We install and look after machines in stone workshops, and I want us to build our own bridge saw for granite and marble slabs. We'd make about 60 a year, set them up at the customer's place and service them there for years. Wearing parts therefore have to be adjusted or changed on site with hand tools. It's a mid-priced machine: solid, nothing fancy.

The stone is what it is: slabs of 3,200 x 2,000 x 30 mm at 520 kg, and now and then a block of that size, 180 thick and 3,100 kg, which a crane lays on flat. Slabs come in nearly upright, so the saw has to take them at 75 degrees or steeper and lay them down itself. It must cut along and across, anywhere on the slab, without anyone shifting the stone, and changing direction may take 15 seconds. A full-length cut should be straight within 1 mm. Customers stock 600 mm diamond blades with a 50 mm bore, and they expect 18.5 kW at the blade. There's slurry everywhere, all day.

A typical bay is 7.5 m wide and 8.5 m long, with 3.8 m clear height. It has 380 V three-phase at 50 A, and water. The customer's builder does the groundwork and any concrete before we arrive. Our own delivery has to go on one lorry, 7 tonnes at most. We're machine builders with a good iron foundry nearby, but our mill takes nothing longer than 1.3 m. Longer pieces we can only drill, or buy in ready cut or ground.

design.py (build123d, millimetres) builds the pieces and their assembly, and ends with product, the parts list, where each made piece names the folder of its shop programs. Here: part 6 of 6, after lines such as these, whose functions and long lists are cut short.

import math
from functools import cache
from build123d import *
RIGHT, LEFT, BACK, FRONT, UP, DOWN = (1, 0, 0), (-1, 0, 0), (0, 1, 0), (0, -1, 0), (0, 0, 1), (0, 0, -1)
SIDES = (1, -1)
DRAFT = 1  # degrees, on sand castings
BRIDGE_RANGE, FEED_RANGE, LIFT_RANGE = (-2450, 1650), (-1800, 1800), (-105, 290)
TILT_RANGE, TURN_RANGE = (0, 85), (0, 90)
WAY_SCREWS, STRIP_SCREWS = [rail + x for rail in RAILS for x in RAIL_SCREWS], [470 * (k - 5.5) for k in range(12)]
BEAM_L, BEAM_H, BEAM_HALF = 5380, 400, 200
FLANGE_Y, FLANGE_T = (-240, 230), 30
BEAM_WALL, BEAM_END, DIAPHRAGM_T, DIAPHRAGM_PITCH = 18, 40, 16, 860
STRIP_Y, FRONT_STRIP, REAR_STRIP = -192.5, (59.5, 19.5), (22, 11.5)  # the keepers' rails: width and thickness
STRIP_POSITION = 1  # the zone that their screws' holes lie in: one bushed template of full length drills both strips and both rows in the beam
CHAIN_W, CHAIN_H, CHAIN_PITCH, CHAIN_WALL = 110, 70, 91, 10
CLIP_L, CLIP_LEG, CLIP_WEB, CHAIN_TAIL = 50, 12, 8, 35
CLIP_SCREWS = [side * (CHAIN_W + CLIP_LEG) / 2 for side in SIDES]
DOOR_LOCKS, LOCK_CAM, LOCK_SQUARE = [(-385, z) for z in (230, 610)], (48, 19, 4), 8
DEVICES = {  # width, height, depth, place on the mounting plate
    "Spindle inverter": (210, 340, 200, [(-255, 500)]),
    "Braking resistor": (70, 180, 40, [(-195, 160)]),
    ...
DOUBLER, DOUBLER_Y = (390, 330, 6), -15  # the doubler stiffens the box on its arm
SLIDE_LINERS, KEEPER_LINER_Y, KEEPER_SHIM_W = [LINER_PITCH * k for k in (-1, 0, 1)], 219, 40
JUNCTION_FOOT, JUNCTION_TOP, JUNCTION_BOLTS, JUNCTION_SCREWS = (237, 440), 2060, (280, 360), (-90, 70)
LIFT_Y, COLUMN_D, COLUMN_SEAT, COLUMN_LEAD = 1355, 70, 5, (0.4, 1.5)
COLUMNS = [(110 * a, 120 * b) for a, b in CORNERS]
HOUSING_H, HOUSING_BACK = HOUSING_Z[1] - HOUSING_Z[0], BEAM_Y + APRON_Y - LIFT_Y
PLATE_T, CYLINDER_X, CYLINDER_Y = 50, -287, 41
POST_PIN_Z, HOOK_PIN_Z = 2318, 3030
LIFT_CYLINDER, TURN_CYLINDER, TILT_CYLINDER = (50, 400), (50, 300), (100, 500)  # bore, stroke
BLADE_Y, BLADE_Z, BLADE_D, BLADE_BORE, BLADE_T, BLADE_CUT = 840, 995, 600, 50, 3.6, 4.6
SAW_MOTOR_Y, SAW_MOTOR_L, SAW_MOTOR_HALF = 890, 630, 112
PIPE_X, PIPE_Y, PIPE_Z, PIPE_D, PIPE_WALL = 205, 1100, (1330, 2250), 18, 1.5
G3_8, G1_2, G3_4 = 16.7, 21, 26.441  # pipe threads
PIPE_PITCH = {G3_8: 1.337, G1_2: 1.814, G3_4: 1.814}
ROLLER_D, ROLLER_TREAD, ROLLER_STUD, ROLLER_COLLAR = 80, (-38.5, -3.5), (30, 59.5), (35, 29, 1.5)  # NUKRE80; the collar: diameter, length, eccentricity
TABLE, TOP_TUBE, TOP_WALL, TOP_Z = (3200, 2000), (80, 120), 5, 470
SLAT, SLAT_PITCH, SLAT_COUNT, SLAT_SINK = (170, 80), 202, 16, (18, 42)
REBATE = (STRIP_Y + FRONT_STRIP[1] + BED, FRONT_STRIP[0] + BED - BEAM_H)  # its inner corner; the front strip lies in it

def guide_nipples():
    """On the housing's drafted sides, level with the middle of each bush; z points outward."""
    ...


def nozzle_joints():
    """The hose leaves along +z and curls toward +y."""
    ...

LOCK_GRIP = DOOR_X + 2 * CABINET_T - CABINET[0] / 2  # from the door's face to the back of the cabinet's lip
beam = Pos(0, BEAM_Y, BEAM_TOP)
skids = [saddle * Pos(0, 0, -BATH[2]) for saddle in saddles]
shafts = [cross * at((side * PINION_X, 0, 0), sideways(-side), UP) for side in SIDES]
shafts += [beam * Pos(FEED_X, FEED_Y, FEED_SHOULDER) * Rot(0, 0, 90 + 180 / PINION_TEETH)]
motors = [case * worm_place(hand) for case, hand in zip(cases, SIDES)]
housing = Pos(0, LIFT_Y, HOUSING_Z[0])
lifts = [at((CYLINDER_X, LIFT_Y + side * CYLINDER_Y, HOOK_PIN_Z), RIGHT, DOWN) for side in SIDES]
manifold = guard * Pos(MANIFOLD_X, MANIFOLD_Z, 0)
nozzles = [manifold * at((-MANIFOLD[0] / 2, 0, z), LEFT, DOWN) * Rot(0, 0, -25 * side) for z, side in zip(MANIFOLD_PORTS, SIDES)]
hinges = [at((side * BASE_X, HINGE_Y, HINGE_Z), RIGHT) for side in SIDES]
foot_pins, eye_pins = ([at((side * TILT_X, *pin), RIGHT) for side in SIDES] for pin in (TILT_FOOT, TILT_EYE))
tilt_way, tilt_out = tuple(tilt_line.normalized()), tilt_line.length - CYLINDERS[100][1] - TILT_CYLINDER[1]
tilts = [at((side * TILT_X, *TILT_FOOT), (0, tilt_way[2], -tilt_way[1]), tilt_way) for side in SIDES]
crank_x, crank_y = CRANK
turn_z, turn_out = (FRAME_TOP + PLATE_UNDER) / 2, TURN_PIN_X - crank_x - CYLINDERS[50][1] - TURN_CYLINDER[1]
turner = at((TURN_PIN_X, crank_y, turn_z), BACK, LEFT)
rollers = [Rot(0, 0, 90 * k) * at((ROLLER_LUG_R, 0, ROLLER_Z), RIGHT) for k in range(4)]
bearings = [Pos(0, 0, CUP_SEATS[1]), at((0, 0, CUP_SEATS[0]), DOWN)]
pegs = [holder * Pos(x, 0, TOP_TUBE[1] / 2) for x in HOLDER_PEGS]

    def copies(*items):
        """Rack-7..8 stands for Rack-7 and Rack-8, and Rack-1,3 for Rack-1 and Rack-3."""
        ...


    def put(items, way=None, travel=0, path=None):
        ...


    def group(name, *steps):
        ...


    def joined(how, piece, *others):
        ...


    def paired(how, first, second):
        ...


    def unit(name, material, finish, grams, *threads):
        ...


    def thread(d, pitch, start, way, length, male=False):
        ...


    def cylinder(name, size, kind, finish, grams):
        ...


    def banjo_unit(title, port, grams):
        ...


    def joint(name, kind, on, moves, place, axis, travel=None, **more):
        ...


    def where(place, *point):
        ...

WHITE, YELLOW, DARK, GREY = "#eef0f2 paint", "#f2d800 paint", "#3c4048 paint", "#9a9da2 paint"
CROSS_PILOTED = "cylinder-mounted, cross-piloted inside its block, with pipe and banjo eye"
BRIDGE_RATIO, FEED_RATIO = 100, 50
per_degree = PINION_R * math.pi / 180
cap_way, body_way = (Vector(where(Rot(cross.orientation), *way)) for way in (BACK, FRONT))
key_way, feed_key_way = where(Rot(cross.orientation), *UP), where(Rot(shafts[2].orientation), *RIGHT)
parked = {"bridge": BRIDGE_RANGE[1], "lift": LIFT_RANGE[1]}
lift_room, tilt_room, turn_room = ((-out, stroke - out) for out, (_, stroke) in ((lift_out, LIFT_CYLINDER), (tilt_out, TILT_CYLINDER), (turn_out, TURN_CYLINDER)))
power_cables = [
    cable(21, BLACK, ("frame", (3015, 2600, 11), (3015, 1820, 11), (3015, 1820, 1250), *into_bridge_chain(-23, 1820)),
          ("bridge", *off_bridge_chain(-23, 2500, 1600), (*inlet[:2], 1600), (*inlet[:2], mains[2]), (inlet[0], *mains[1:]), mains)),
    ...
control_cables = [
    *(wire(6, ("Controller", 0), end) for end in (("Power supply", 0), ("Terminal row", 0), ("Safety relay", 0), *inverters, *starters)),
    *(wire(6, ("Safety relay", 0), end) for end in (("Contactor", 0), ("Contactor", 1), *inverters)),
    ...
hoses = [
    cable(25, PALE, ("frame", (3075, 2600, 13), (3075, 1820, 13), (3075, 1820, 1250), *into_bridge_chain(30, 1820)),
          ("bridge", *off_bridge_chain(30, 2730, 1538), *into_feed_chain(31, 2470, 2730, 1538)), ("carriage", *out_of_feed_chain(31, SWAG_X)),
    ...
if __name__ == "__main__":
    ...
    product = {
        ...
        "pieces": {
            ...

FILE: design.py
            "Blade": unit("diamond saw blade 600 x 3.6 / 4.6, bore 50, 42 segments", "spring steel", "#70727a steel", 7900),
            **cylinder("Lift", LIFT_CYLINDER, "eye ends", "#55555f paint", (5175, 3810)),
            **cylinder("Turn", TURN_CYLINDER, "adjustable cushions 30 long at both ends, eye ends", "black paint", (4504, 3261)),
            **cylinder("Tilt", TILT_CYLINDER, "spherical plain bearings", "black paint", (21661, 18114)),
            "Check valve": unit(f"double pilot-operated check valve G3/8 with meter-out throttles, 210 bar, {CROSS_PILOTED}", "steel", "zinc steel", 1250),
            "Turn check valve": unit(f"double counterbalance valve G3/8, pilot ratio 4.5, reliefs set to 100 bar, {CROSS_PILOTED}", "steel", "zinc steel", 1200),
            "Counterbalance valve": unit(f"double counterbalance valve G1/2, pilot ratio 4.5, 210 bar, {CROSS_PILOTED}", "steel", "zinc steel", 1300),
            "Small banjo bolt": banjo_unit("G3/8", G3_8, 80),
            "Large banjo bolt": banjo_unit("G1/2", G1_2, 135),
            "Lift power pack": unit("hydraulic power pack 2.2 kW, 380 V 5 A, IP55, 9.4 l/min, 50 bar, 24 l tank, 4/3 valve and creep-speed valve 24 V", "steel", YELLOW, 55_000),
            "Table power pack": unit("hydraulic power pack 1.1 kW, 380 V 2.7 A, IP55, 8 l/min, 60 bar, 11 l tank, two 4/3 valves 24 V, "
                                     "the turning one on a twin flow regulator set to 4 and 2.6 l/min", "steel", GREY, 32_000),
            "Depth encoder": unit("draw-wire encoder, 750 stroke, 0.1 mm a pulse, 24 V, IP67", "aluminium", "aluminium", 500),
            "Oil pump": unit("hand lubrication pump 0.5 l, two outlets", "aluminium", "aluminium", 1400),
            "Water valve": unit("water solenoid valve DN15, 24 V 8 W, with built-in flow monitor, 18 mm press-fitting end", "brass", GREY, 520),
            "Hose barb": unit("hose barb fitting G3/4, hose 19 mm, straight, brass", "brass", "brass", 116, thread(G3_4, PIPE_PITCH[G3_4], (0, 0, -1.8), DOWN, 13.2, True)),
            "Nozzle": unit("ball-jointed coolant hose G3/8 with round nozzle", "acetal (POM)", "#4a4ab4 plastic", 35, thread(G3_8, PIPE_PITCH[G3_8], (0, 0, 0), DOWN, 7, True)),
            "Laser": unit("red line laser 650 nm, class 2M, 110 degree fan, 24 V 1 W, IP67, with aiming screws", "aluminium", DARK, 350),
            "Feed chain": unit("cable chain 70 x 110, R190", "PA6-GF30", "black plastic", 9000),
            "Bridge chain": unit("cable chain 70 x 110, R150", "PA6-GF30", "black plastic", 8000),
            "Chain clip": unit("cable chain end clip", "PA6", "black plastic", 150, *(thread(6, 1, (0, y, 0), UP, CHAIN_H + CLIP_WEB) for y in CLIP_SCREWS)),
            "Junction box": unit("junction box 250 x 150 x 100 with terminals, IP66", "aluminium", YELLOW, 2200, *(thread(6, 1, (x, 0, 0), FRONT, 12) for x in JUNCTION_SCREWS)),
            "Table station": unit("control station, six hold-to-run push buttons and emergency stop, 24 V, IP66", "aluminium", GREY, 2600),
            "Floor mat": unit("pressure-sensitive safety mat 1800 x 750 x 14, four-wire, IP67", "rubber", "black rubber", 24_000),
            "Touch panel": unit("touch panel 7 inch, 24 V 8 W, IP65", "ABS", "#6e7278 plastic", 800),
            "Push button": unit("one-piece push button for a 22 mm hole, 24 V, changeover contact, IP65", "pa6", "#55585c plastic", 45, thread(22, 1.5, (0, 0, 0), DOWN, 14, True)),
            "Emergency stop": unit("emergency stop button 22 mm, 40 mm head, twist release, 2 NC", "pa6", "red plastic", 56, thread(22, 1.5, (0, 0, 0), DOWN, 14, True)),
            "Isolator handle": unit("lockable door handle with shaft for a main switch", "pa6", "red plastic", 130, thread(22, 1.5, (0, 0, 0), DOWN, 14, True)),
            "Spindle inverter": unit("frequency inverter 18.5 kW, 380 V 38 A, 97% efficient, with its own fan, braking chopper, safe torque off", "ABS", "#2c2e33 plastic", 8500),
            "Axis inverter": unit("frequency inverter 1.5 kW, 380 V 4 A, 96% efficient, with its own fan, safe torque off", "ABS", "#2c2e33 plastic", 1300),
            "Power supply": unit("switched-mode supply with mounting ears, 380 V in, 24 V 8.8 A out", "aluminium", "aluminium", 480),
            "Controller": unit("PLC, 32 inputs with two fast counters, 16 relay outputs, 24 V 12 W", "ABS", "grey plastic", 650),
            "Braking resistor": unit("aluminium-housed braking resistor 32 ohm, 20 kJ a stop, with thermal switch", "aluminium", "aluminium", 900),
            "Safety relay": unit("two-channel safety relay with manual reset, instant and 3 s delayed contacts, 24 V 3 W", "ABS", "yellow plastic", 260),
            "Mat relay": unit("two-channel safety relay for four-wire safety mats, 24 V 2 W", "ABS", "yellow plastic", 180),
            "Contactor": unit("contactor, 3 poles, 65 A, mirror contact, coil 24 V", "PA6", "grey plastic", 850),
            "Lift starter": unit("contactor 9 A with overload relay 4 to 6 A, phase-loss trip, coil 24 V", "PA6", "grey plastic", 520),
            "Table starter": unit("contactor 9 A with overload relay 2.5 to 4 A, phase-loss trip, coil 24 V", "PA6", "grey plastic", 520),
            "Breaker": unit("moulded-case main switch and breaker, 3 poles, 63 A, with residual-current trip 300 mA, type B", "PA6", "grey plastic", 900),
            "Branch breaker": unit("miniature circuit breaker with mounting ears, 3 poles, 16 A, curve D", "PA6", "grey plastic", 340),
            "Terminal row": unit("terminal row with fuses and earth bar, 40 ways", "PA6", "grey plastic", 600),
            "Cabinet fan": unit("axial fan 120 x 120 x 25, 24 V 20 W, 290 m3/h, 220 Pa", "pbt, glass-filled", "black plastic", 172),
            **{f"{way} filter": unit(f"louvred {way.lower()} filter 120 x 120 x 10 with a washable mat, IP54", "pbt, glass-filled", "black plastic", 45) for way in ("Inlet", "Outlet")},
            "Door seal": unit("self-adhesive sealing strip 16 x 6, closed-cell EPDM foam, by the metre", "EPDM foam", "black rubber", 45),
            "Door hinge": unit("screw-on corner hinge for enclosures, 180 degrees", "zinc", "black paint", 150),
            "Door lock": unit("quarter-turn lock M22 with double-bit insert, IP65", "zinc", "chrome", 50,
                              thread(22, 1.5, (0, 0, 0), DOWN, 14, True), thread(6, 1, (0, 0, 0.5 - LOCK_GRIP - LOCK_CAM[2]), UP, 12)),
            "Lock cam": unit("flat cam 48 for a quarter-turn lock, square 8", "steel", "zinc steel", 30),
            "Large gland": unit("screw-in gland M32 x 1.5 for a tapped plate, cables to 21 mm, IP68", "pa6", "light grey plastic", 32, thread(32, 1.5, (0, 0, 0), DOWN, 9, True)),
            "Small gland": unit("screw-in gland M25 x 1.5 for a tapped plate, cables to 17 mm, IP68", "pa6", "light grey plastic", 20, thread(25, 1.5, (0, 0, 0), DOWN, 9, True)),
            "Stop lead gland": unit("screw-in gland M16 x 1.5 for a tapped plate, cables of 4 to 8 mm, IP68", "pa6", "light grey plastic", 7, thread(16, 1.5, (0, 0, 0), DOWN, 9, True)),
        },
        "bodies": {
            "frame": copies("Right wall-1"),
            "bridge": copies(
                "Beam-1", "Saddle-1..2", "Beam bolt-1..12", "Beam dowel-1..4", "Skid-1..2", "Skid dowel-1..4", "Skid bolt-1..16", "Sensor-1..2", "Sensor nut-1..2",
                "Wiper-1..4", "Wiper plate-1..4",
                "Way liner-1..12", "Beam bellows-1..2", "Bellows screw-5..8", "Way bed-3..4", "Way rail-11..20", "Rail screw-41..80", "Rack bed-7..8", "End bed-1..2",
                "Front strip bed-1", "Front strip-1", "Front strip screw-1..12", "Rear strip bed-1", "Rear strip-1", "Rear strip screw-1..12",
                "Wiper screw-1..8", "Rack-7..8", "Rack screw-31..40", "Stop block-1..2", "Stop screw-1..4", "Buffer-5..8", "Cable tray-3..6", "Tray screw-7..18",
                "Drive plate-1..2", "Plate bolt-1..8", "Shaft bush-1..2", "Bridge gearcase-1", "Bridge motor-1", "Bridge motor cowl-1", "Case bolt-1..4", "Motor bolt-1..4",
                "Brake-1", "Brake screw-1..3", "Encoder-1", "Encoder screw-1..2", "Shaft hanger-1", "Hanger bolt-1..2", "Pillow block-1", "Pillow washer-1..2",
                "Pillow bolt-1..2", "Hood bracket-1..2", "Bracket screw-1..4", "Hood-1..3", "Hood nut-1..12", "Hood screw-1..4", "Panel doubler-1", "Inlet filter-1..2",
                "Filter screw-1..8", "Earth stud-1..2", "Earth nut-1..2", "Dog bar-1", "Bar screw-1..8", "Dog-1..2", "Slot nut-1..2", "Dog screw-1..2", "Arm-1..2",
                "Arm bolt-1..4", "Laser-1", "Laser screw-1", "Panel box-1", "Panel bolt-1..2", "Panel front-1", "Panel screw-1..10", "Touch panel-1", "Emergency stop-1",
                "Push button-1..6", "Ring nut-1..10", "Cabinet floor-1", "Cabinet shell-1", "Cabinet sill-1..2", "Cabinet roof-1", "Mounting plate-1", "Cabinet bolt-1..4",
                *(f"{name}-1..{len(size[3])}" for name, size in DEVICES.items()), "Device screw-1..32", "Cabinet fan-1..2", "Fan screw-1..8", "Fan nut-1..16",
                "Clinch nut-1..50", "Large gland-1..4", "Small gland-1..7,9", "Stop lead gland-1..2", "Cabinet door-1", "Door screw-1..8", "Isolator handle-1",
                "Door seal-1", "Door hinge-1..2", "Door lock-1..2", "Lock cam-1..2", "Cam screw-1..2", "Outlet filter-1..2", "Feed chain-1", "Chain clip-2..3", "Clip screw-3..6"),
            "cross shaft": copies("Cross shaft-1", "Pinion shaft-1..2", "Pinion-1..2", "Pinion key-1..2", "Pinion circlip-1..2", "Wheel key-1", "Coupling body-1..2",
                                  "Coupling cap-1..2", "Coupling screw-1..16", "Bridge worm wheel-1", "Encoder hub-1", "Pillow insert-1", "Grub screw-1..2"),
            "bridge rotor": copies("Bridge motor shaft-1", "Bridge worm-1", "Brake disc-1"),
            "carriage": copies(
                "Slide-1", "Rear keeper-1", "Keeper bolt-1..5", "Wiper-5..8", "Wiper plate-5..8", "Wiper screw-9..24", "Shaft bush-3", "Feed gearcase-1", "Feed motor-1",
                "Feed motor cowl-1", "Grease nipple-1..14", "Sensor nut-3..4", "Case bolt-5..8", "Motor bolt-5..8", "Apron-1", "Apron bolt-1..5", "Front keeper-1..2",
                "Front keeper bolt-1..4", "Sensor-3..4", "Oil pump-1", "Pump screw-1..2", "Junction bracket-1", "Junction bolt-1..2", "Junction box-1",
                "Junction screw-1..2", "Column housing-1", "Housing bolt-1..6", "Column bush-1..8", "Column seal-1..8", "Lift post-1", "Post bolt-1..3", "Chain arm-1",
                "Chain plate-1", "Chain clip-4", "Clip screw-7..8", "Lift pin-1", "Small circlip-1,3", "Way liner-13..27", "Keeper shim-1", "Keeper jack screw-1..2",
                "Keeper wiper-1..4", "Keeper wiper plate-1..4", "Apron dowel-1..2", "Housing dowel-1..2", "Depth encoder-1", "Encoder screw-3..4", "Bellows screw-1..4"),
            "feed shaft": copies("Pinion shaft-3", "Pinion-3", "Pinion key-3", "Pinion circlip-3", "Wheel key-2", "Wheel circlip-1", "Feed worm wheel-1"),
            "feed rotor": copies("Feed motor shaft-1", "Feed worm-1"),
            "head": copies(
                "Cradle-1", "Column-1..4", "Tie plate-1", "Column bolt-1..8", "Sensor-5..6", "Sensor nut-5..6", "Lift stop-1..2", "Stop nut-1..2", "Cable sleeve-1",
                "Lift hook-1", "Hook bolt-1..3", "Lift pin-2", "Small circlip-2,4", "Lift power pack-1", "Pack bolt-1..4", "Saw motor-1", "Saw motor bolt-1..4",
                "Guard back-1", "Guard bolt-1..4", "Guard post-1..3", "Guard shell-1", "Guard screw-1..6", "Splash flap-1", "Flap washer-1..2", "Flap screw-1..2",
                "Manifold-1", "Manifold screw-1..2", "Hose barb-1", "Nozzle-1..2", "Front cover-1", "Cover screw-1..12", "Name plate-1", "Pipe clamp-1..2", "Star knob-1..2",
                "Water pipe-1", "Water valve-1", "Wire eye-1", "Motor dowel-1", "Jack plate-1..2", "Jack plate screw-1..4", "Motor jack screw-1..2", "Jack nut-1..2"),
            "spindle": copies("Saw shaft-1", "Blade flange-1..2", "Blade-1", "Blade nut-1"),
            "middle frame": copies(
                "Frame side-1..2", "Frame cross-1..4", "Frame cap-1..2", "Hinge block-1..2", "Hinge bush-1..4", "Grease nipple-15..16", "Rod lug-1..4", "Tilt pin-3..4",
                "Large circlip-9..12", "Seat cup-1..4", "Hub plate-1", "Roller lug-1..4", "Roller stud-1..4", "Roller nut-1..4", "Stop lug-1..2", "Stop bolt-1..2",
                "Stop nut-3..4", "Sensor-8..9", "Sensor nut-8..9", "Cylinder stud-1", "Small circlip-5", "Hub-1", "Hub bolt-1..6", "Bearing cup-1..2", "Hub seal-1",
                "Hub cap-1", "Cap screw-1..4"),
            "table": copies(
                "Top front-1..2", "Top end-1..2", "Top inner-1..2", "Top tie-1..8", "Roller ring-1", "Centre plate-1", "Striker-1", "Crank boss-1", "Crank pin-1",
                "Centre shaft-1", "Shaft bolt-1..8", "Bearing cone-1..2", "Lock nut-1", "Rivet nut-1..32", "Slat-1..16", "Slat bolt-1..32", "Small circlip-6..7"),
            **{f"lift barrel {k}": copies(f"Lift barrel-{k}", f"Check valve-{k}", f"Small banjo bolt-{2 * k - 1}..{2 * k}") for k in (1, 2)},
            **{f"lift rod {k}": copies(f"Lift rod-{k}") for k in (1, 2)},
            **{f"tilt barrel {k}": copies(f"Tilt barrel-{k}", f"Counterbalance valve-{k}", f"Large banjo bolt-{2 * k - 1}..{2 * k}") for k in (1, 2)},
            **{f"tilt rod {k}": copies(f"Tilt rod-{k}") for k in (1, 2)},
            "turn barrel": copies("Turn barrel-1", "Turn check valve-1", "Small banjo bolt-5..6"),
            "turn rod": copies("Turn rod-1"),
            **{f"roller {k}": copies(f"Roller-{k}") for k in (1, 2, 3, 4)},
        },
        "joins": [
            # Fillet welds by MAG; the thin sheet is stitched or spot-welded
            # Every screw of the drives and of the head is set with threadlocker, which no join names
            *joined("weld", "Base side-1..2", "Base cross-1..2"),
            *(pair for k in (0, 1) for pair in joined("weld", f"Base side-{k + 1}", *(f"{name}-{n * k + 1}..{n * k + n}" for name, n in (
                ("Base cap", 2), ("Foot", 2), ("Gusset", 4), ("Hinge lug", 2), ("Seat cone", 2))))),
            *paired("weld", "Gusset-1..8", "Foot-1,1,2,2,3,3,4,4"),
            *joined("weld", "Base cross-2", "Cylinder lug-1..4"),
            *joined("weld", "Base side-1", "Sensor bracket-1"),
            *joined("weld", "Frame cross-1..2", "Frame side-1..2", "Frame cross-3..4"),
            *paired("weld", "Frame cap-1..2", "Frame side-1..2"),
            *paired("weld", "Hinge block-1..2", "Frame side-1..2"),
            *paired("weld", "Seat cup-1..4", "Frame side-1,1,2,2"),
            *paired("weld", "Roller lug-1,3", "Frame side-1,2"),
            *paired("weld", "Roller lug-2,4", "Frame cross-2,1"),
            *joined("weld", "Frame cross-1", "Rod lug-1..4", "Stop lug-2"),
            *joined("weld", "Frame side-2", "Stop lug-1"),
            *joined("weld", "Frame side-1", "Cylinder stud-1"),
            *joined("weld", "Hub plate-1", "Frame cross-3..4"),
            *joined("weld", "Top end-1..2", "Top front-1..2", "Top inner-1..2"),
            *joined("weld", "Top front-1", "Top tie-1..3"),
            *joined("weld", "Top inner-1", "Top tie-1..5", "Roller ring-1", "Centre plate-1"),
            *joined("weld", "Top inner-2", "Top tie-4..8", "Roller ring-1", "Centre plate-1"),
            *joined("weld", "Top front-2", "Top tie-6..8"),
            *joined("weld", "Striker-1", "Top tie-1"),
            *joined("weld", "Crank boss-1", "Centre plate-1"),
            *joined("weld", "Chain arm-1", "Lift post-1", "Chain plate-1"),
            *joined("weld", "Hood-2", "Hood-1,3"),
            *joined("weld", "Panel box-1", "Panel doubler-1"),
            *joined("weld", "Cabinet shell-1", "Cabinet floor-1", "Cabinet roof-1", "Mounting plate-1"),
            *paired("weld", "Cabinet sill-1", "Cabinet floor-1"),
            *paired("weld", "Cabinet sill-2", "Cabinet roof-1"),
            *joined("glue", "Cabinet door-1", "Door seal-1"),
            *joined("glue", "Track-1", "Way bed-1", "Rack bed-1..3"),
            *joined("glue", "Track-2", "Way bed-2", "Rack bed-4..6"),
            *joined("glue", "Beam-1", "Way bed-3..4", "Rack bed-7..8", "Front strip bed-1", "Rear strip bed-1", "End bed-1..2"),
            *(pair for slider, numbers in (("Skid-2", "1..4"), ("Skid-1", "5..12"), ("Slide-1", "13..24"), ("Rear keeper-1", "25..27"))
              for pair in joined("glue", slider, f"Way liner-{numbers}")),
            *paired("press", "Shaft bush-1..2", "Drive plate-1..2"),
            *joined("press", "Slide-1", "Shaft bush-3"),
            *joined("press", "Beam-1", "Beam dowel-1..4"),
            *joined("press", "Skid-1", "Skid dowel-1..2"),
            *joined("press", "Skid-2", "Skid dowel-3..4"),
            *joined("press", "Apron-1", "Apron dowel-1..2"),
            *joined("press", "Column housing-1", "Housing dowel-1..2"),
            *joined("press", "Cradle-1", "Motor dowel-1"),
            *joined("press", "Crank pin-1", "Centre plate-1", "Crank boss-1"),
            *paired("press", "Pinion-1..3", "Pinion shaft-1..3"),
            *joined("clamp", "Coupling body-1..2", "Cross shaft-1"),
            *paired("clamp", "Coupling body-1..2", "Pinion shaft-1..2"),
            *joined("press", "Column housing-1", "Column bush-1..8", "Column seal-1..8"),
            *paired("press", "Hinge bush-1..4", "Hinge block-1,2,1,2"),
            *joined("press", "Cradle-1", "Cable sleeve-1"),
            *joined("press", "Hub-1", "Bearing cup-1..2", "Hub seal-1"),
            *joined("press", "Centre shaft-1", "Bearing cone-1"),
            *paired("press", "Pinion key-1..3", "Pinion shaft-1..3"),
            *paired("press", "Wheel key-1..2", "Pinion shaft-1,3"),
            *paired("snap", "Pinion circlip-1..3", "Pinion shaft-1..3"),
            *joined("snap", "Wheel circlip-1", "Pinion shaft-3"),
            *paired("snap", "Small circlip-1..4", "Lift pin-1,2,1,2"),
            *joined("snap", "Small circlip-5", "Cylinder stud-1"),
            *joined("snap", "Small circlip-6..7", "Crank pin-1"),
            *paired("snap", "Large circlip-1..4", "Hinge pin-1,2,1,2"),
            *paired("snap", "Large circlip-5..12", "Tilt pin-1,2,1,2,3,4,3,4"),
            *joined("press", "Panel box-1", "Clinch nut-1..6"),
            *joined("press", "Panel front-1", "Clinch nut-7..10"),
            *joined("press", "Cabinet shell-1", "Clinch nut-11..14"),
            *joined("press", "Mounting plate-1", "Clinch nut-19..50", "Earth stud-1"),
            *joined("press", "Cabinet door-1", "Clinch nut-15..18", "Earth stud-2"),
            *(pair for k in range(1, 4) for pair in joined("press", f"Hood-{k}", f"Hood nut-{4 * k - 3}..{4 * k}")),
            *joined("crimp", "Top front-1", "Rivet nut-1..16"),
            *joined("crimp", "Top front-2", "Rivet nut-17..32"),
            *joined("rests", "Slab peg-1..4", "Peg holder-1"),
            *(pair for pins in ("Peg handle-1..4", "Peg catch-1..4") for pair in paired("press", pins, "Slab peg-1..4")),
            *joined("clamp", "Bridge chain-1", "Chain clip-1..2"),
            *joined("clamp", "Feed chain-1", "Chain clip-3..4"),
            *joined("crimp", "Water valve-1", "Water pipe-1"),
            *joined("glue", "Name plate-1", "Front cover-1"),  # it is self-adhesive
        ],
        "tolerances": {
            # Each pair is lined up and bolted tight on the bench, and its two dowel holes are drilled and reamed through both pieces in one pass.
            # It is then parted, cleaned of chips and painted, and stays a pair
            "together": [["Skid", "Saddle"], ["Slide", "Apron"], ["Apron", "Column housing"]],
            **{name: {"features": [{"at": [x, y, z], "position": STRIP_POSITION} for y, z in rows for x in STRIP_SCREWS]} for name, rows in (
                ("Beam", [(REBATE[0] + BEAM_WALL / 2, FRONT_STRIP[0] / 2 - BEAM_H), (KEEPER_LINER_Y, -FLANGE_T / 2)]),
                ("Front strip", [(0, FRONT_STRIP[1] / 2)]), ("Rear strip", [(0, REAR_STRIP[1] / 2)]))},
        },
        "joints": [
            joint("bridge", "slide", "frame", "bridge", where(skids[0]), BACK, BRIDGE_RANGE),
            joint("cross shaft", "hinge", "bridge", "cross shaft", where(shafts[0]), RIGHT),
            joint("bridge rotor", "hinge", "bridge", "bridge rotor", where(motors[0]), UP),
            joint("feed", "slide", "bridge", "carriage", where(beam), RIGHT, FEED_RANGE),
            joint("feed shaft", "hinge", "carriage", "feed shaft", where(shafts[2]), UP),
            joint("feed rotor", "hinge", "carriage", "feed rotor", where(motors[1]), BACK),
            # With a new blade 5 into the slats the motor passes 3 over a block 180 thick; the stroke goes on by 15 for the wear of the segments
            joint("lift", "slide", "carriage", "head", where(housing, *COLUMNS[0], HOUSING_H / 2), UP, LIFT_RANGE),
            joint("spindle", "hinge", "head", "spindle", (0, SAW_MOTOR_Y, BLADE_Z), BACK),
            joint("tilt", "hinge", "frame", "middle frame", where(hinges[0]), RIGHT, TILT_RANGE, after=parked),
            joint("turn", "hinge", "middle frame", "table", where(bearings[0]), UP, TURN_RANGE),
            *(joint(f"tilt barrel {k}", "hinge", "frame", f"tilt barrel {k}", where(p), RIGHT) for k, p in enumerate(tilts, 1)),
            *(joint(f"tilt rod {k}", "slide", f"tilt barrel {k}", f"tilt rod {k}", where(p, 700, 0, 0), tilt_way, tilt_room) for k, p in enumerate(tilts, 1)),
            *(joint(f"lift barrel {k}", "hinge", "head", f"lift barrel {k}", where(p), BACK) for k, p in enumerate(lifts, 1)),
            *(joint(f"lift rod {k}", "slide", f"lift barrel {k}", f"lift rod {k}", where(p, 520, 0, 0), DOWN, lift_room) for k, p in enumerate(lifts, 1)),
            joint("turn barrel", "hinge", "middle frame", "turn barrel", where(turner), UP),
            joint("turn rod", "slide", "turn barrel", "turn rod", where(turner, 420, 0, 0), LEFT, turn_room),
            *(joint(f"roller {k}", "hinge", "middle frame", f"roller {k}", where(p, 0, 0, sum(ROLLER_TREAD) / 2), way) for k, (p, way) in enumerate(zip(rollers, (RIGHT, BACK, LEFT, FRONT)), 1)),
        ],
        "loops": [
            *({"between": [f"tilt rod {k}", "middle frame"], "at": list(where(p)), "axis": list(RIGHT)} for k, p in enumerate(eye_pins, 1)),
            *({"between": [f"lift rod {k}", "carriage"], "at": [CYLINDER_X, LIFT_Y + side * CYLINDER_Y, POST_PIN_Z], "axis": list(BACK)} for k, side in enumerate(SIDES, 1)),
            {"between": ["turn rod", "table"], "at": [crank_x, crank_y, turn_z], "axis": list(UP)},
        ],

        # The bridge runs on two lines of three butted racks, and the carriage on one line of two; each couple names one pinion and one rack
        "couples": [
            {"follows": "cross shaft", "drive": "bridge", "ratio": 1 / per_degree, "between": ["Pinion-1", "Rack-2"]},
            {"follows": "bridge rotor", "drive": "cross shaft", "ratio": BRIDGE_RATIO, "between": ["Bridge worm-1", "Bridge worm wheel-1"], "unit": True},
            {"follows": "feed shaft", "drive": "feed", "ratio": 1 / per_degree, "between": ["Pinion-3", "Rack-7"]},
            {"follows": "feed rotor", "drive": "feed shaft", "ratio": FEED_RATIO, "between": ["Feed worm-1", "Feed worm wheel-1"], "unit": True},
        ],
        "stops": [{"joint": name, "at": end, "between": pair} for name, end, pair in (
            ("bridge", BRIDGE_RANGE[0], ["Saddle-1", "Buffer-2"]), ("bridge", BRIDGE_RANGE[1], ["Saddle-1", "Buffer-1"]),
            ("feed", FEED_RANGE[0], ["Slide-1", "Buffer-7"]), ("feed", FEED_RANGE[1], ["Slide-1", "Buffer-5"]),
            ("lift", LIFT_RANGE[0], ["Lift stop-2", "Lift post-1"]), ("lift", LIFT_RANGE[1], ["Lift stop-1", "Column housing-1"]),
            ("tilt", TILT_RANGE[0], ["Seat cup-2", "Seat cone-2"]),
            ("turn", TURN_RANGE[0], ["Striker-1", "Stop bolt-1"]), ("turn", TURN_RANGE[1], ["Striker-1", "Stop bolt-2"]))],
        # A bellows on the beam has from 377 to 3977 of room: its 94 folds close to 3 each, 306 with the cuffs, and open to 42 of the 50 that their depth gives
        "slings": [["Bridge chain-1", "frame", "bridge"], ["Feed chain-1", "bridge", "carriage"], *([name, "bridge", "carriage"] for name in copies("Beam bellows-1..2"))],
        # The worm reducers bear 200 N m on pinions of 36 radius, to which the axis inverters limit them after the start; the lift works at 50 bar, the table at 60 bar
        # On its liners (friction 0.06) the bridge of 3600 kg takes 2.6 kN, and the carriage 2 kN beside the cut
        # Lift and tilt have two cylinders each, of which "by" names one and "rated" counts both; a cylinder's "brake" is its holding valves
        "drives": [
            {"joint": "bridge", "by": ["Bridge motor-1", "Bridge motor shaft-1"], "rated": 5500, "peak": 11000, "speed": 53, "brake": True},
            {"joint": "feed", "by": ["Feed motor-1", "Feed motor shaft-1"], "rated": 5500, "peak": 9800, "speed": 107},
            {"joint": "lift", "by": ["Lift barrel-1", "Lift rod-1"], "rated": 19600, "peak": 19600, "speed": 40, "brake": True},
            {"joint": "spindle", "by": ["Saw motor-1", "Saw shaft-1"], "rated": 120, "peak": 180, "speed": 8820},
            {"joint": "tilt", "by": ["Tilt barrel-1", "Tilt rod-1"], "rated": 16800, "peak": 16800, "speed": 1.4, "brake": True},
            {"joint": "turn", "by": ["Turn barrel-1", "Turn rod-1"], "rated": 1050, "peak": 1650, "speed": 11, "brake": True},
        ],
        "tools": [
            {"on": "Blade-1", "at": [0, BLADE_Y, BLADE_Z - BLADE_D / 2], "payload_kg": 0},
            {"on": "Slat-8", "at": [0, 0, TOP_Z + TOP_TUBE[1] / 2 + SLAT[1]], "payload_kg": 520},  # a granite slab 30 thick
        ],
        # Supply: 3 x 380 V, 50 A from the hall, 4 x 10 mm2 through the bridge's chain to the main switch (63 A, residual-current trip).
        # Drive rail 380 V, 50 A, behind contactors 1 and 2 in series (65 A):
        #   saw motor 36 A from the spindle inverter, 4 x 10 mm2 through the feed chain and a loop to the head
        #   behind branch breaker 1 (16 A): bridge motor 2.7 A from axis inverter 1, and feed motor 3.7 A from axis inverter 2 through the feed chain, 4 x 1.5 mm2 each
        #   behind it too: lift power pack 5 A from the lift starter, through the feed chain and the junction box; table power pack 2.7 A from the table starter,
        #   through the bridge's chain; 4 x 1.5 mm2 each
        # Stop: either stop button opens the safety relay. At once it drops starters and oil valves and ramps the inverters down, the blade's 5.8 kJ going into
        #   the braking resistor in 2 s; after 3 s it opens their safe-torque-off inputs and both contactors
        # Control rail 24 V, 8.8 A, from the supply behind branch breaker 2, fused in the terminal row:
        #   the controller's outputs switch the coils of both starters, the brake (1.3 A, let off while the bridge runs), the oil valves (1.2 A each, two at a time),
        #   the water valve and the laser; the two fans run at all times
        #   its inputs take the encoders of bridge and lift, the two end switches each of bridge, feed, lift and turn, the table's down switch, the panel and the station,
        #   the switches of the four pegs and the water valve's flow monitor
        #   a screened cable of 18 x 0.5 mm2 goes to the junction box for the head's switches, encoder and valves, and another to the table's power pack for the table's, the pegs' switches and the mats
        #   the table tips and turns only while a button of its station is held
        # Interlocks: the table tips only at turn 0, with the head up and the bridge parked, and turns only while it is down; the saw cuts only while water flows
        #   and the table is down and at a stop; the blade starts and runs only with all four pegs in their holder; a foot on a floor mat opens the mat relay,
        #   which drops the table starter; bridge and table stand while the blade is in the stone; the bridge stays parked and the head up until the table is down
        # Earth: a core of each mains cable, from the bar in the terminal row; mounting plate and door have their own studs
        # Cable ties, hose clips, hose ends and cable lugs aren't drawn
        "cables": power_cables + control_cables + hoses,
        "order": [
            put("Right wall-1; Left wall-1"),
            put("Levelling pad-1..20", UP, 20), put("Anchor-1..20", UP, 200),
            put("Track-1..2", UP, 100),
            *(put(items, path=[(0, 0, 35), (side * 150, 0, 0)]) for items, side in (
                ("Levelling screw-1,3,5,7,9,12,14,16,18,20", 1), ("Levelling screw-2,4,6,8,10,11,13,15,17,19", -1),
                ("Anchor washer-1..10", 1), ("Anchor washer-11..20", -1), ("Anchor nut-1..10", 1), ("Anchor nut-11..20", -1))),
            *(put(f"Drain plug-{k}", path=[(0, 0, -20), (side * 150, 0, 0)]) for k, side in enumerate(SIDES, 1)),
            put("Way bed-1..2", UP, 50), put("Way rail-1,3,5,7,9", UP, 50), put("Way rail-2,4,6,8,10", UP, 50), put("Rail screw-1..40", UP, 60),
            put("Rack bed-1..3", LEFT, 20), put("Rack bed-4..6", RIGHT, 20),
            put("Rack-2", LEFT, 60), put("Rack-1,3", LEFT, 60), put("Rack-5", RIGHT, 60), put("Rack-4,6", RIGHT, 60),
            put("Rack cover-1..6", UP, 80),
            put("Rack screw-1..15", LEFT, 60), put("Rack screw-16..30", RIGHT, 60),
            put("End stop-1..4", UP, 60), put("End stop screw-1..16", UP, 80), put("Buffer-1,4", FRONT, 30), put("Buffer-2,3", BACK, 30),
            *(step for k, liner_numbers, ends in ((1, "5..12", (BACK, FRONT)), (2, "1..4", (FRONT, BACK))) for step in (
                group(f"skid {k}", put(f"Skid-{k}"), put(f"Way liner-{liner_numbers}", DOWN, 30), put(f"Skid dowel-{2 * k - 1}..{2 * k}", UP, 30),
                      *(put(items, way, 25) for n, way in enumerate(ends, 2 * k - 1) for items in (f"Wiper-{n}", f"Wiper plate-{n}", f"Wiper screw-{2 * n - 1}..{2 * n}"))),
                put(f"@skid {k}", UP, 80))),
            put("Way cover-1,3,5,7", UP, 60), put("Way cover-2,4,6,8", UP, 60), put("Way cover screw-1..24", UP, 50),
            put("Cable tray-1..2", RIGHT, 100), put("Tray screw-1..6", RIGHT, 20),
            put("Small gland-8", LEFT, 120), put("Table station-1", LEFT, 200), put("Station screw-1..2", LEFT, 120),

            group("base",
                  put("Base cross-1..2"), put("Base side-1", RIGHT, 50), put("Base side-2", LEFT, 50),
                  put("Base cap-1,3", FRONT, 20), put("Base cap-2,4", BACK, 20), put("Foot-1..4", DOWN, 20), put("Gusset-1..8", UP, 120),
                  put("Hinge lug-1..4; Seat cone-1..4", UP, 50), put("Cylinder lug-1..4", FRONT, 50), put("Sensor bracket-1", LEFT, 50), put("Sensor-7", UP, 100),
                  put("Sensor nut-7", UP, 70)),
            put("@base", UP, 300), put("Pack shelf-1", RIGHT, 50), put("Wall bolt-1..4", RIGHT, 400), put("Table power pack-1", UP, 50),
            put("Shelf bolt-1..2", path=[(0, 0, 22), (0, 500, 0)]), put("Shelf bolt-3..4", path=[(0, 0, 22), (0, -500, 0)]),
            *(step for k, way in ((1, LEFT), (2, RIGHT)) for step in (
                group(f"tilt cylinder {k}", put(f"Tilt barrel-{k}; Tilt rod-{k}"),
                      *(put(items, (0, tilt_way[2], -tilt_way[1]), 50) for items in (f"Counterbalance valve-{k}", f"Large banjo bolt-{2 * k - 1}..{2 * k}"))),
                put(f"@tilt cylinder {k}", UP, 200), put(f"Shim pack-{2 * k - 1}..{2 * k}", UP, 150), put(f"Tilt pin-{k}", way, 120))),
            put("Large circlip-5..6", RIGHT, 15), put("Large circlip-7..8", LEFT, 15),
            group("middle frame",
                  put("Frame cross-3..4"), put("Frame cross-1", FRONT, 50), put("Frame cross-2", BACK, 50), put("Frame side-1", RIGHT, 50), put("Frame side-2", LEFT, 50),
                  put("Hinge block-1..2", FRONT, 50), put("Frame cap-1..2", BACK, 20), put("Seat cup-1..4", DOWN, 40), put("Rod lug-1..4", UP, 150),
                  put("Hub plate-1; Roller lug-1..4; Stop lug-1..2; Cylinder stud-1", UP, 50),
                  put("Hinge bush-1..2", RIGHT, 30), put("Hinge bush-3..4", LEFT, 30), put("Grease nipple-15..16", UP, 20),
                  put("Stop nut-3; Sensor-8", BACK, 70), put("Stop bolt-1; Sensor nut-8", BACK, 100), put("Stop nut-4; Sensor-9", RIGHT, 70), put("Stop bolt-2; Sensor nut-9", RIGHT, 100),
                  *(step for k, (out, inward) in enumerate(((RIGHT, LEFT), (BACK, FRONT), (LEFT, RIGHT), (FRONT, BACK)), 1) for step in (
                      put(f"Roller-{k}; Roller stud-{k}", inward, 70), put(f"Roller nut-{k}", out, 40))),
                  # On the bench: the shaft is pressed in against a sleeve under the upper cone, and the lock nut is set with an axial socket
                  group("hub", put("Hub-1"), put("Bearing cup-1; Bearing cone-1", UP, 60), put("Hub seal-1", UP, 20), put("Centre shaft-1", UP, 200),
                        put("Bearing cup-2; Bearing cone-2", DOWN, 70), put("Lock nut-1", DOWN, 40), put("Hub cap-1", DOWN, 20), put("Cap screw-1..4", DOWN, 20)),
                  put("@hub", UP, 170), put("Hub bolt-1..6", UP, 130),
                  group("turn cylinder", put("Turn barrel-1; Turn rod-1"), put("Turn check valve-1", BACK, 20), put("Small banjo bolt-5..6", BACK, 50)),
                  put("@turn cylinder", UP, 60), put("Small circlip-5", UP, 15)),
            put("@middle frame", UP, 300), put("Shim pack-5..8", UP, 100),
            put("Hinge pin-1", RIGHT, 180), put("Hinge pin-2", LEFT, 180), put("Tilt pin-3", LEFT, 120), put("Tilt pin-4", RIGHT, 120),
            put("Large circlip-1,2,9,10", RIGHT, 15), put("Large circlip-3,4,11,12", LEFT, 15),
            group("top frame",
                  put("Top tie-4..5"), put("Top inner-1", FRONT, 50), put("Top inner-2", BACK, 50), put("Top tie-1..3,6..8", UP, 150),
                  put("Top end-1", RIGHT, 50), put("Top end-2", LEFT, 50), put("Top front-1", FRONT, 100), put("Top front-2", BACK, 100),
                  group("centre plate", put("Centre plate-1"), put("Crank boss-1", DOWN, 50)), put("@centre plate", DOWN, 50), put("Roller ring-1; Striker-1", DOWN, 50)),
            put("@top frame", UP, 300), put("Shaft bolt-1..8", UP, 150),
            put("Crank pin-1", UP, 230), put("Small circlip-6", UP, 15), put("Small circlip-7", path=[(0, 0, -10), (0, 80, 0)]),
            put("Rivet nut-1..32", UP, 30), put("Slat-1..16", UP, 50), put("Slat bolt-1..32", UP, 110),
            put("Peg holder-1", RIGHT, 50), put("Holder bolt-1..2", RIGHT, 130), put("Sensor-10..13", RIGHT, 70), put("Sensor nut-10..13", RIGHT, 70),
            *(step for k, p in enumerate(pegs, 1) for step in (
                group(f"peg {k}", put(f"Slab peg-{k}"), put(f"Peg handle-{k}; Peg catch-{k}", BACK, 80)),
                {**put(f"@peg {k}", UP, 240), "turn": {"at": list(where(p)), "axis": list(UP), "angle": 90}})),

            group("bridge",
                  put("Beam-1"), put("Way bed-3..4; Rack bed-7..8", UP, 20), put("Way rail-11,13,15,17,19", UP, 30), put("Way rail-12,14,16,18,20", UP, 30),
                  put("Front strip bed-1", FRONT, 40), put("Front strip-1", FRONT, 40), put("Front strip screw-1..12", FRONT, 50),
                  put("Rear strip bed-1", DOWN, 20), put("Rear strip-1", DOWN, 20), put("Rail screw-41..80; Rear strip screw-1..12", UP, 50),
                  put("End bed-1", RIGHT, 20), put("End bed-2", LEFT, 20), put("Beam dowel-1..2", RIGHT, 40), put("Beam dowel-3..4", LEFT, 40),
                  put("Saddle-1", RIGHT, 50), put("Saddle-2", LEFT, 50),
                  put("Beam bolt-1..6", RIGHT, 260), put("Beam bolt-7..12", LEFT, 260),
                  put("Sensor-1..2", path=[(0, 0, 60), (150, 0, 0)]), put("Sensor nut-1..2", path=[(0, 0, 25), (150, 0, 0)]),
                  put("Rack-7", UP, 50), put("Rack-8", UP, 50), put("Rack screw-31..40", UP, 60), put("Stop block-1..2", UP, 60), put("Stop screw-1..4", UP, 80),
                  put("Buffer-5..6", LEFT, 30), put("Buffer-7..8", RIGHT, 30),
                  group("dog bar", put("Dog bar-1"), put("Slot nut-1", RIGHT, 150), put("Slot nut-2", LEFT, 150), put("Dog-1..2", FRONT, 30),
                        put("Dog screw-1..2", dog_way := where(Rot(DRAFT, 0, 0), *FRONT), 40)),
                  put("@dog bar", FRONT, 80), put("Bar screw-1..8", dog_way, 50)),
            put("@bridge", UP, 300), put("Skid bolt-1..16", UP, 320),
            *(group(name, put(f"Drive plate-{k}"), put(f"Shaft bush-{k}", out, 30), put(f"Pinion shaft-{k}", out, 260), put(f"Pinion key-{k}", key_way, 10),
                    put(f"Pinion-{k}", out, 40), put(f"Pinion circlip-{k}", out, 15), *steps) for name, k, out, steps in (
                ("right drive", 1, RIGHT, [put("Wheel key-1", key_way, 10), put("Bridge gearcase-1; Bridge worm wheel-1; Bridge worm-1", LEFT, 240),
                                           put("Case bolt-1,4", path=[(-31, 0, 0), (0, -100, 0)]), put("Case bolt-2,3", path=[(-31, 0, 0), (0, 120, 0)])]),
                ("left drive", 2, LEFT, [put("Encoder-1; Encoder hub-1", RIGHT, 240), put("Encoder screw-1..2", RIGHT, 70), put("Grub screw-1", BACK, 20)]))),
            # Each drive plate is bolted up with its pinion held in mesh on a feeler of 0.4; the couplings are tightened once the beam stands square
            *(put(f"@{name} drive", path=[(0, 0, -20), (-100 * side, 0, 0), (0, 500, 0)]) for name, side in (("right", 1), ("left", -1))),
            put("Plate bolt-1..4", LEFT, 60), put("Plate bolt-5..8", RIGHT, 60),
            group("cross shaft", put("Cross shaft-1"), put("Pillow block-1; Pillow insert-1", RIGHT, 2500), put("Grub screw-2", cap_way, 60)), put("@cross shaft", BACK, 400),
            put("Coupling body-1..2", path=[body_way * 35, (0, 0, -200)]), put("Coupling cap-1..2", cap_way, 60), put("Coupling screw-1..16", cap_way, 60),
            put("Shaft hanger-1", DOWN, 240), put("Hanger bolt-1..2", DOWN, 70), put("Pillow washer-1..2", BACK, 100), put("Pillow bolt-1..2", BACK, 100),
            put("Bridge motor-1; Bridge motor cowl-1; Bridge motor shaft-1", UP, 320),
            put("Motor bolt-1,4", path=[(0, 0, -26), (0, -60, 0), (-300, 0, 0)]), put("Motor bolt-2,3", path=[(0, 0, -26), (0, 200, 0)]),
            put("Brake-1; Brake disc-1", DOWN, 40), put("Brake screw-1..3", DOWN, 70),

            group("slide",
                  put("Slide-1"), put("Shaft bush-3; Way liner-13..24", DOWN, 50), group("feed shaft", put("Pinion shaft-3"), put("Pinion key-3", feed_key_way, 10)),
                  put("@feed shaft", DOWN, 290), put("Wheel key-2", feed_key_way, 10),
                  put("Pinion-3", DOWN, 40), put("Pinion circlip-3", DOWN, 15), put("Feed gearcase-1; Feed worm wheel-1; Feed worm-1", UP, 190), put("Wheel circlip-1", UP, 15),
                  put("Case bolt-5,8", path=[(0, 0, 31), (100, 0, 0)]), put("Case bolt-6,7", path=[(0, 0, 31), (-120, 0, 0)]),
                  put("Feed motor-1; Feed motor cowl-1; Feed motor shaft-1", FRONT, 60),
                  put("Motor bolt-5,8", path=[(0, 26, 0), (-200, 0, 0)]), put("Motor bolt-6,7", path=[(0, 26, 0), (300, 0, 0)])),
            put("@slide", UP, 150), group("rear keeper", put("Rear keeper-1"), put("Way liner-25..27; Keeper shim-1", UP, 10)),
            put("@rear keeper", BACK, 80), put("Keeper bolt-1..5; Grease nipple-1..2", DOWN, 60),
            *(put(f"{name}-{numbers}", way, 25) for name, pairs in (("Wiper", ("5..6", "7..8")), ("Wiper plate", ("5..6", "7..8")), ("Wiper screw", ("9..12", "13..16")))
              for numbers, way in zip(pairs, (RIGHT, LEFT))),
            group("apron",
                  put("Column housing-1"), put("Column bush-1..4", UP, 100), put("Column bush-5..8", DOWN, 100), put("Column seal-1..4", UP, 20),
                  put("Column seal-5..8", DOWN, 30), put("Housing dowel-1..2", BACK, 30), put("Depth encoder-1", UP, 20), put("Encoder screw-3..4", UP, 100),
                  *(put(f"Grease nipple-{k}", where(Rot(p.orientation), *UP), 20) for k, p in enumerate(guide_nipples(), 7)),
                  put("Apron-1", BACK, 50), put("Housing bolt-1..6; Sensor-3..4", BACK, 140), put("Sensor nut-3..4", BACK, 20),
                  put("Oil pump-1", FRONT, 30), put("Pump screw-1..2", FRONT, 100)),
            put("@apron", path=[(0, -30, 0), (0, 0, -60), (0, -500, 0)]), put("Apron dowel-1..2; Apron bolt-1..5", UP, 70),
            put("Front keeper-1..2", DOWN, 160), put("Front keeper bolt-1..4; Keeper jack screw-1..2", FRONT, 130), put("Grease nipple-3..6", DOWN, 20),
            *(put(f"{name}-{numbers}", way, 25) for name, pairs in (
                ("Keeper wiper", ("1..2", "3..4")), ("Keeper wiper plate", ("1..2", "3..4")), ("Wiper screw", ("17..20", "21..24"))) for numbers, way in zip(pairs, (RIGHT, LEFT))),
            group("junction", put("Junction bracket-1"), put("Junction box-1", FRONT, 30), put("Junction screw-1..2", BACK, 30)),
            put("@junction", UP, 60), put("Junction bolt-1..2", UP, 30),
            put("Hood bracket-1..2", UP, 60), put("Bracket screw-1..4", UP, 40),
            put("Beam bellows-1..2", UP, 300), put("Bellows screw-1..4", UP, 30), put("Bellows screw-5..6", LEFT, 20), put("Bellows screw-7..8", RIGHT, 20),
            group("hood", put("Hood-2"), put("Hood-1", LEFT, 50), put("Hood-3", RIGHT, 50), put("Hood nut-1..12", path=[(0, -10, 0), (0, 0, -150)]),
                  put("Cable tray-3..6", BACK, 30), put("Tray screw-7..18", BACK, 20)),
            put("@hood", UP, 300), put("Hood screw-1..4", UP, 20),
            group("post", put("Lift post-1"), put("Chain arm-1", BACK, 50), put("Chain plate-1", UP, 80)),
            put("@post", UP, 60), put("Post bolt-1..3", UP, 100),

            put("Column-1..4", UP, 800), put("Cradle-1", DOWN, 30), put("Column bolt-1..4; Sensor-5; Lift stop-1", DOWN, 70),
            put("Sensor nut-5; Stop nut-1; Cable sleeve-1", UP, 40),
            group("tie plate", put("Tie plate-1"), put("Lift hook-1", UP, 30), put("Hook bolt-1..3", DOWN, 60), put("Sensor-6; Lift stop-2", UP, 70),
                  put("Sensor nut-6", UP, 30), put("Stop nut-2; Wire eye-1", DOWN, 40), put("Lift power pack-1", UP, 30), put("Pack bolt-1..4", UP, 35)),
            put("@tie plate", UP, 60), put("Column bolt-5..8", UP, 70),
            put("Lift pin-1..2", FRONT, 100),
            *(step for k, way in ((1, BACK), (2, FRONT)) for step in (
                group(f"lift cylinder {k}", put(f"Lift barrel-{k}; Lift rod-{k}"), put(f"Check valve-{k}", RIGHT, 20), put(f"Small banjo bolt-{2 * k - 1}..{2 * k}", RIGHT, 50)),
                put(f"@lift cylinder {k}", way, 80), put(f"Small circlip-{2 * k - 1}..{2 * k}", way, 15))),
            put("Motor dowel-1", DOWN, 40), put("Saw motor-1; Saw shaft-1", DOWN, 50),
            put("Saw motor bolt-1..2", path=[(0, 0, 62), (300, 0, 0)]), put("Saw motor bolt-3..4", path=[(0, 0, 62), (-300, 0, 0)]),
            *(put(items, way, 60) for k, way in ((1, RIGHT), (2, LEFT))
              for items in (f"Jack plate-{k}", f"Jack plate screw-{2 * k - 1}..{2 * k}", f"Jack nut-{k}", f"Motor jack screw-{k}")),
            group("guard back", put("Guard back-1"), put("Guard post-1..3; Splash flap-1; Manifold-1", FRONT, 30), put("Guard screw-1..3; Manifold screw-1..2; Hose barb-1", BACK, 30),
                  put("Flap washer-1..2", FRONT, 20), put("Flap screw-1..2", FRONT, 20), put("Nozzle-2", LEFT, 20)),
            put("@guard back", FRONT, 130), put("Guard bolt-1..4", FRONT, 30),
            put("Blade flange-1", FRONT, 100), put("Blade-1", FRONT, 70), put("Blade flange-2", FRONT, 70), put("Blade nut-1", FRONT, 40),
            put("Nozzle-1", path=[(-8, 0, 0), (0, -100, 0)]), put("Guard shell-1", FRONT, 130), put("Guard screw-4..6", FRONT, 30),
            group("cover", put("Front cover-1"), put("Name plate-1", FRONT, 10), put("Pipe clamp-1..2", RIGHT, 20), put("Cover screw-9..12", LEFT, 20),
                  put("Water pipe-1", UP, 900), put("Star knob-1..2", FRONT, 30), put("Water valve-1", UP, 30)),
            put("@cover", path=[(0, -50, 0), (0, 0, 240), (0, -350, 0)]),
            put("Cover screw-1..2", RIGHT, 400), put("Cover screw-3..4", RIGHT, 20), put("Cover screw-5..6", LEFT, 400), put("Cover screw-7..8", LEFT, 20),

            put("Arm-1", LEFT, 30), put("Arm-2", RIGHT, 30), put("Arm bolt-1..2", LEFT, 60), put("Arm bolt-3..4", RIGHT, 60), put("Laser-1", LEFT, 50), put("Laser screw-1", UP, 40),
            group("panel box", put("Panel box-1"), put("Panel doubler-1", path=[(0, -5, 0), (0, 0, -DOUBLER_Y), (0, -150, 0)]), put("Small gland-9; Stop lead gland-2", BACK, 20),
                  *(put(f"Clinch nut-{numbers}", path=[(0, 5, 0), (0, 0, inward), (0, -30, 0)]) for numbers, inward in (("1,3,5", -30), ("2,4,6", 30)))),
            put("@panel box", FRONT, 30), put("Panel bolt-1..2", FRONT, 170),
            group("panel front", put("Panel front-1"), put("Clinch nut-7..10", BACK, 10), put("Touch panel-1; Emergency stop-1; Push button-1..6", FRONT, 60),
                  put("Panel screw-7..10", FRONT, 20), put("Ring nut-1..7", BACK, 60)),
            put("@panel front", FRONT, 70), put("Panel screw-1..6", FRONT, 20),
            group("mounting plate", put("Mounting plate-1"), put("Clinch nut-19..50; Earth stud-1", LEFT, 40), put("Earth nut-1", RIGHT, 20)),
            group("cabinet", put("Cabinet shell-1"), put("@mounting plate", RIGHT, 300), put("Cabinet floor-1", DOWN, 20), put("Cabinet roof-1", UP, 20),
                  put("Cabinet sill-1..2", RIGHT, 30), put("Clinch nut-11..14", path=[(0, -60, 0), (100, 0, 0)]),
                  put("Large gland-1..4; Small gland-1..7; Stop lead gland-1", DOWN, 20),
                  put("Cabinet fan-1", path=[(0, -5, 0), (60, 0, 0), (0, -45, 0), (250, 0, 0)]), put("Cabinet fan-2", path=[(0, -50, 0), (250, 0, 0)]),
                  put("Inlet filter-1..2; Outlet filter-1..2", BACK, 20), put("Fan screw-1..8; Filter screw-1..8", BACK, 50), put("Fan nut-1..16", path=[(0, -35, 0), (300, 0, 0)])),
            put("@cabinet", UP, 100), put("Cabinet bolt-1..4", path=[(0, 0, 80), (300, 0, 0)]),
            put("; ".join(f"{name}-1..{len(size[3])}" for name, size in DEVICES.items()), RIGHT, 300), put("Device screw-1..32", RIGHT, 300),
            group("door", put("Cabinet door-1"), put("Clinch nut-15..18; Door seal-1", LEFT, 20), put("Isolator handle-1; Earth stud-2; Door lock-1..2", RIGHT, 220),
                  put("Ring nut-8..10; Earth nut-2", LEFT, 220), put("Lock cam-1..2", LEFT, 20), put("Cam screw-1..2", LEFT, 20)),
            put("@door", path=[(0, 15, 0), (220, 0, 0)]), put("Door hinge-1..2", RIGHT, 100), put("Door screw-1..4", BACK, 20), put("Door screw-5..8", RIGHT, 20),
            group("bridge chain", put("Bridge chain-1"), put("Chain clip-1..2", UP, 80)), put("@bridge chain", path=[(0, -400, 0), (0, 0, 600)]),
            group("feed chain", put("Feed chain-1"), put("Chain clip-3..4", UP, 80)), put("@feed chain", path=[(-700, 0, 0), (0, 0, 700)]),
            put("Clip screw-1,2,5,6", DOWN, 25), put("Clip screw-3,4,7,8", UP, 25),
            put("Floor mat-1..2", UP, 50),
        ],
        "show": [
            {"move": {"bridge": 700, "lift": 200}, "seconds": 0.7},
            {"move": {"tilt": 70}, "seconds": 1},
            {"move": {"tilt": 0}, "seconds": 0.9},
            {"move": {"bridge": -600, "feed": 1500, "spindle": 720}, "seconds": 1},
            {"move": {"lift": -80, "spindle": 1440}, "seconds": 0.4, "steady": True},
            {"move": {"feed": -700, "spindle": 4320}, "seconds": 1.5, "steady": True},
            {"move": {"lift": 150, "turn": 90, "feed": 900, "bridge": -1000, "spindle": 5760}, "seconds": 1},
            {"move": {"lift": -80, "spindle": 6480}, "seconds": 0.4, "steady": True},
            {"move": {"feed": -700, "spindle": 8640}, "seconds": 1, "steady": True},
        ],
        "carries": [{"on": copies("Slat-1..16"), "newtons": 30400}],  # a full block 180 thick, lying flat
        "stands": False,
        # The table's feet are grouted and held by four floor anchors M20, which aren't drawn; the floor mats are glued down
        "mounted": copies("Right wall-1", "Left wall-1", "Foot-1..4", "Floor mat-1..2"),
        "spec": {
            "grams": 16_260_000,  # 6000 kg for the machine, and an estimate of 10,260 kg for its two walls
            "volts": 380, "watts": 24500,
            "flows": [{"of": "water", "bar": 4, "in": [PIPE_X, PIPE_Y, PIPE_Z[1] + 80], "out": [PIPE_X, PIPE_Y, PIPE_Z[0] + 5], "bore": 14},
                      *({"of": "water", "bar": 4, "in": list(where(manifold, 0, 0, -38)), "out": list(where(p * nozzle_joints()[-1], 0, 0, 21)), "bore": 6} for p in nozzles)],
        },
    }
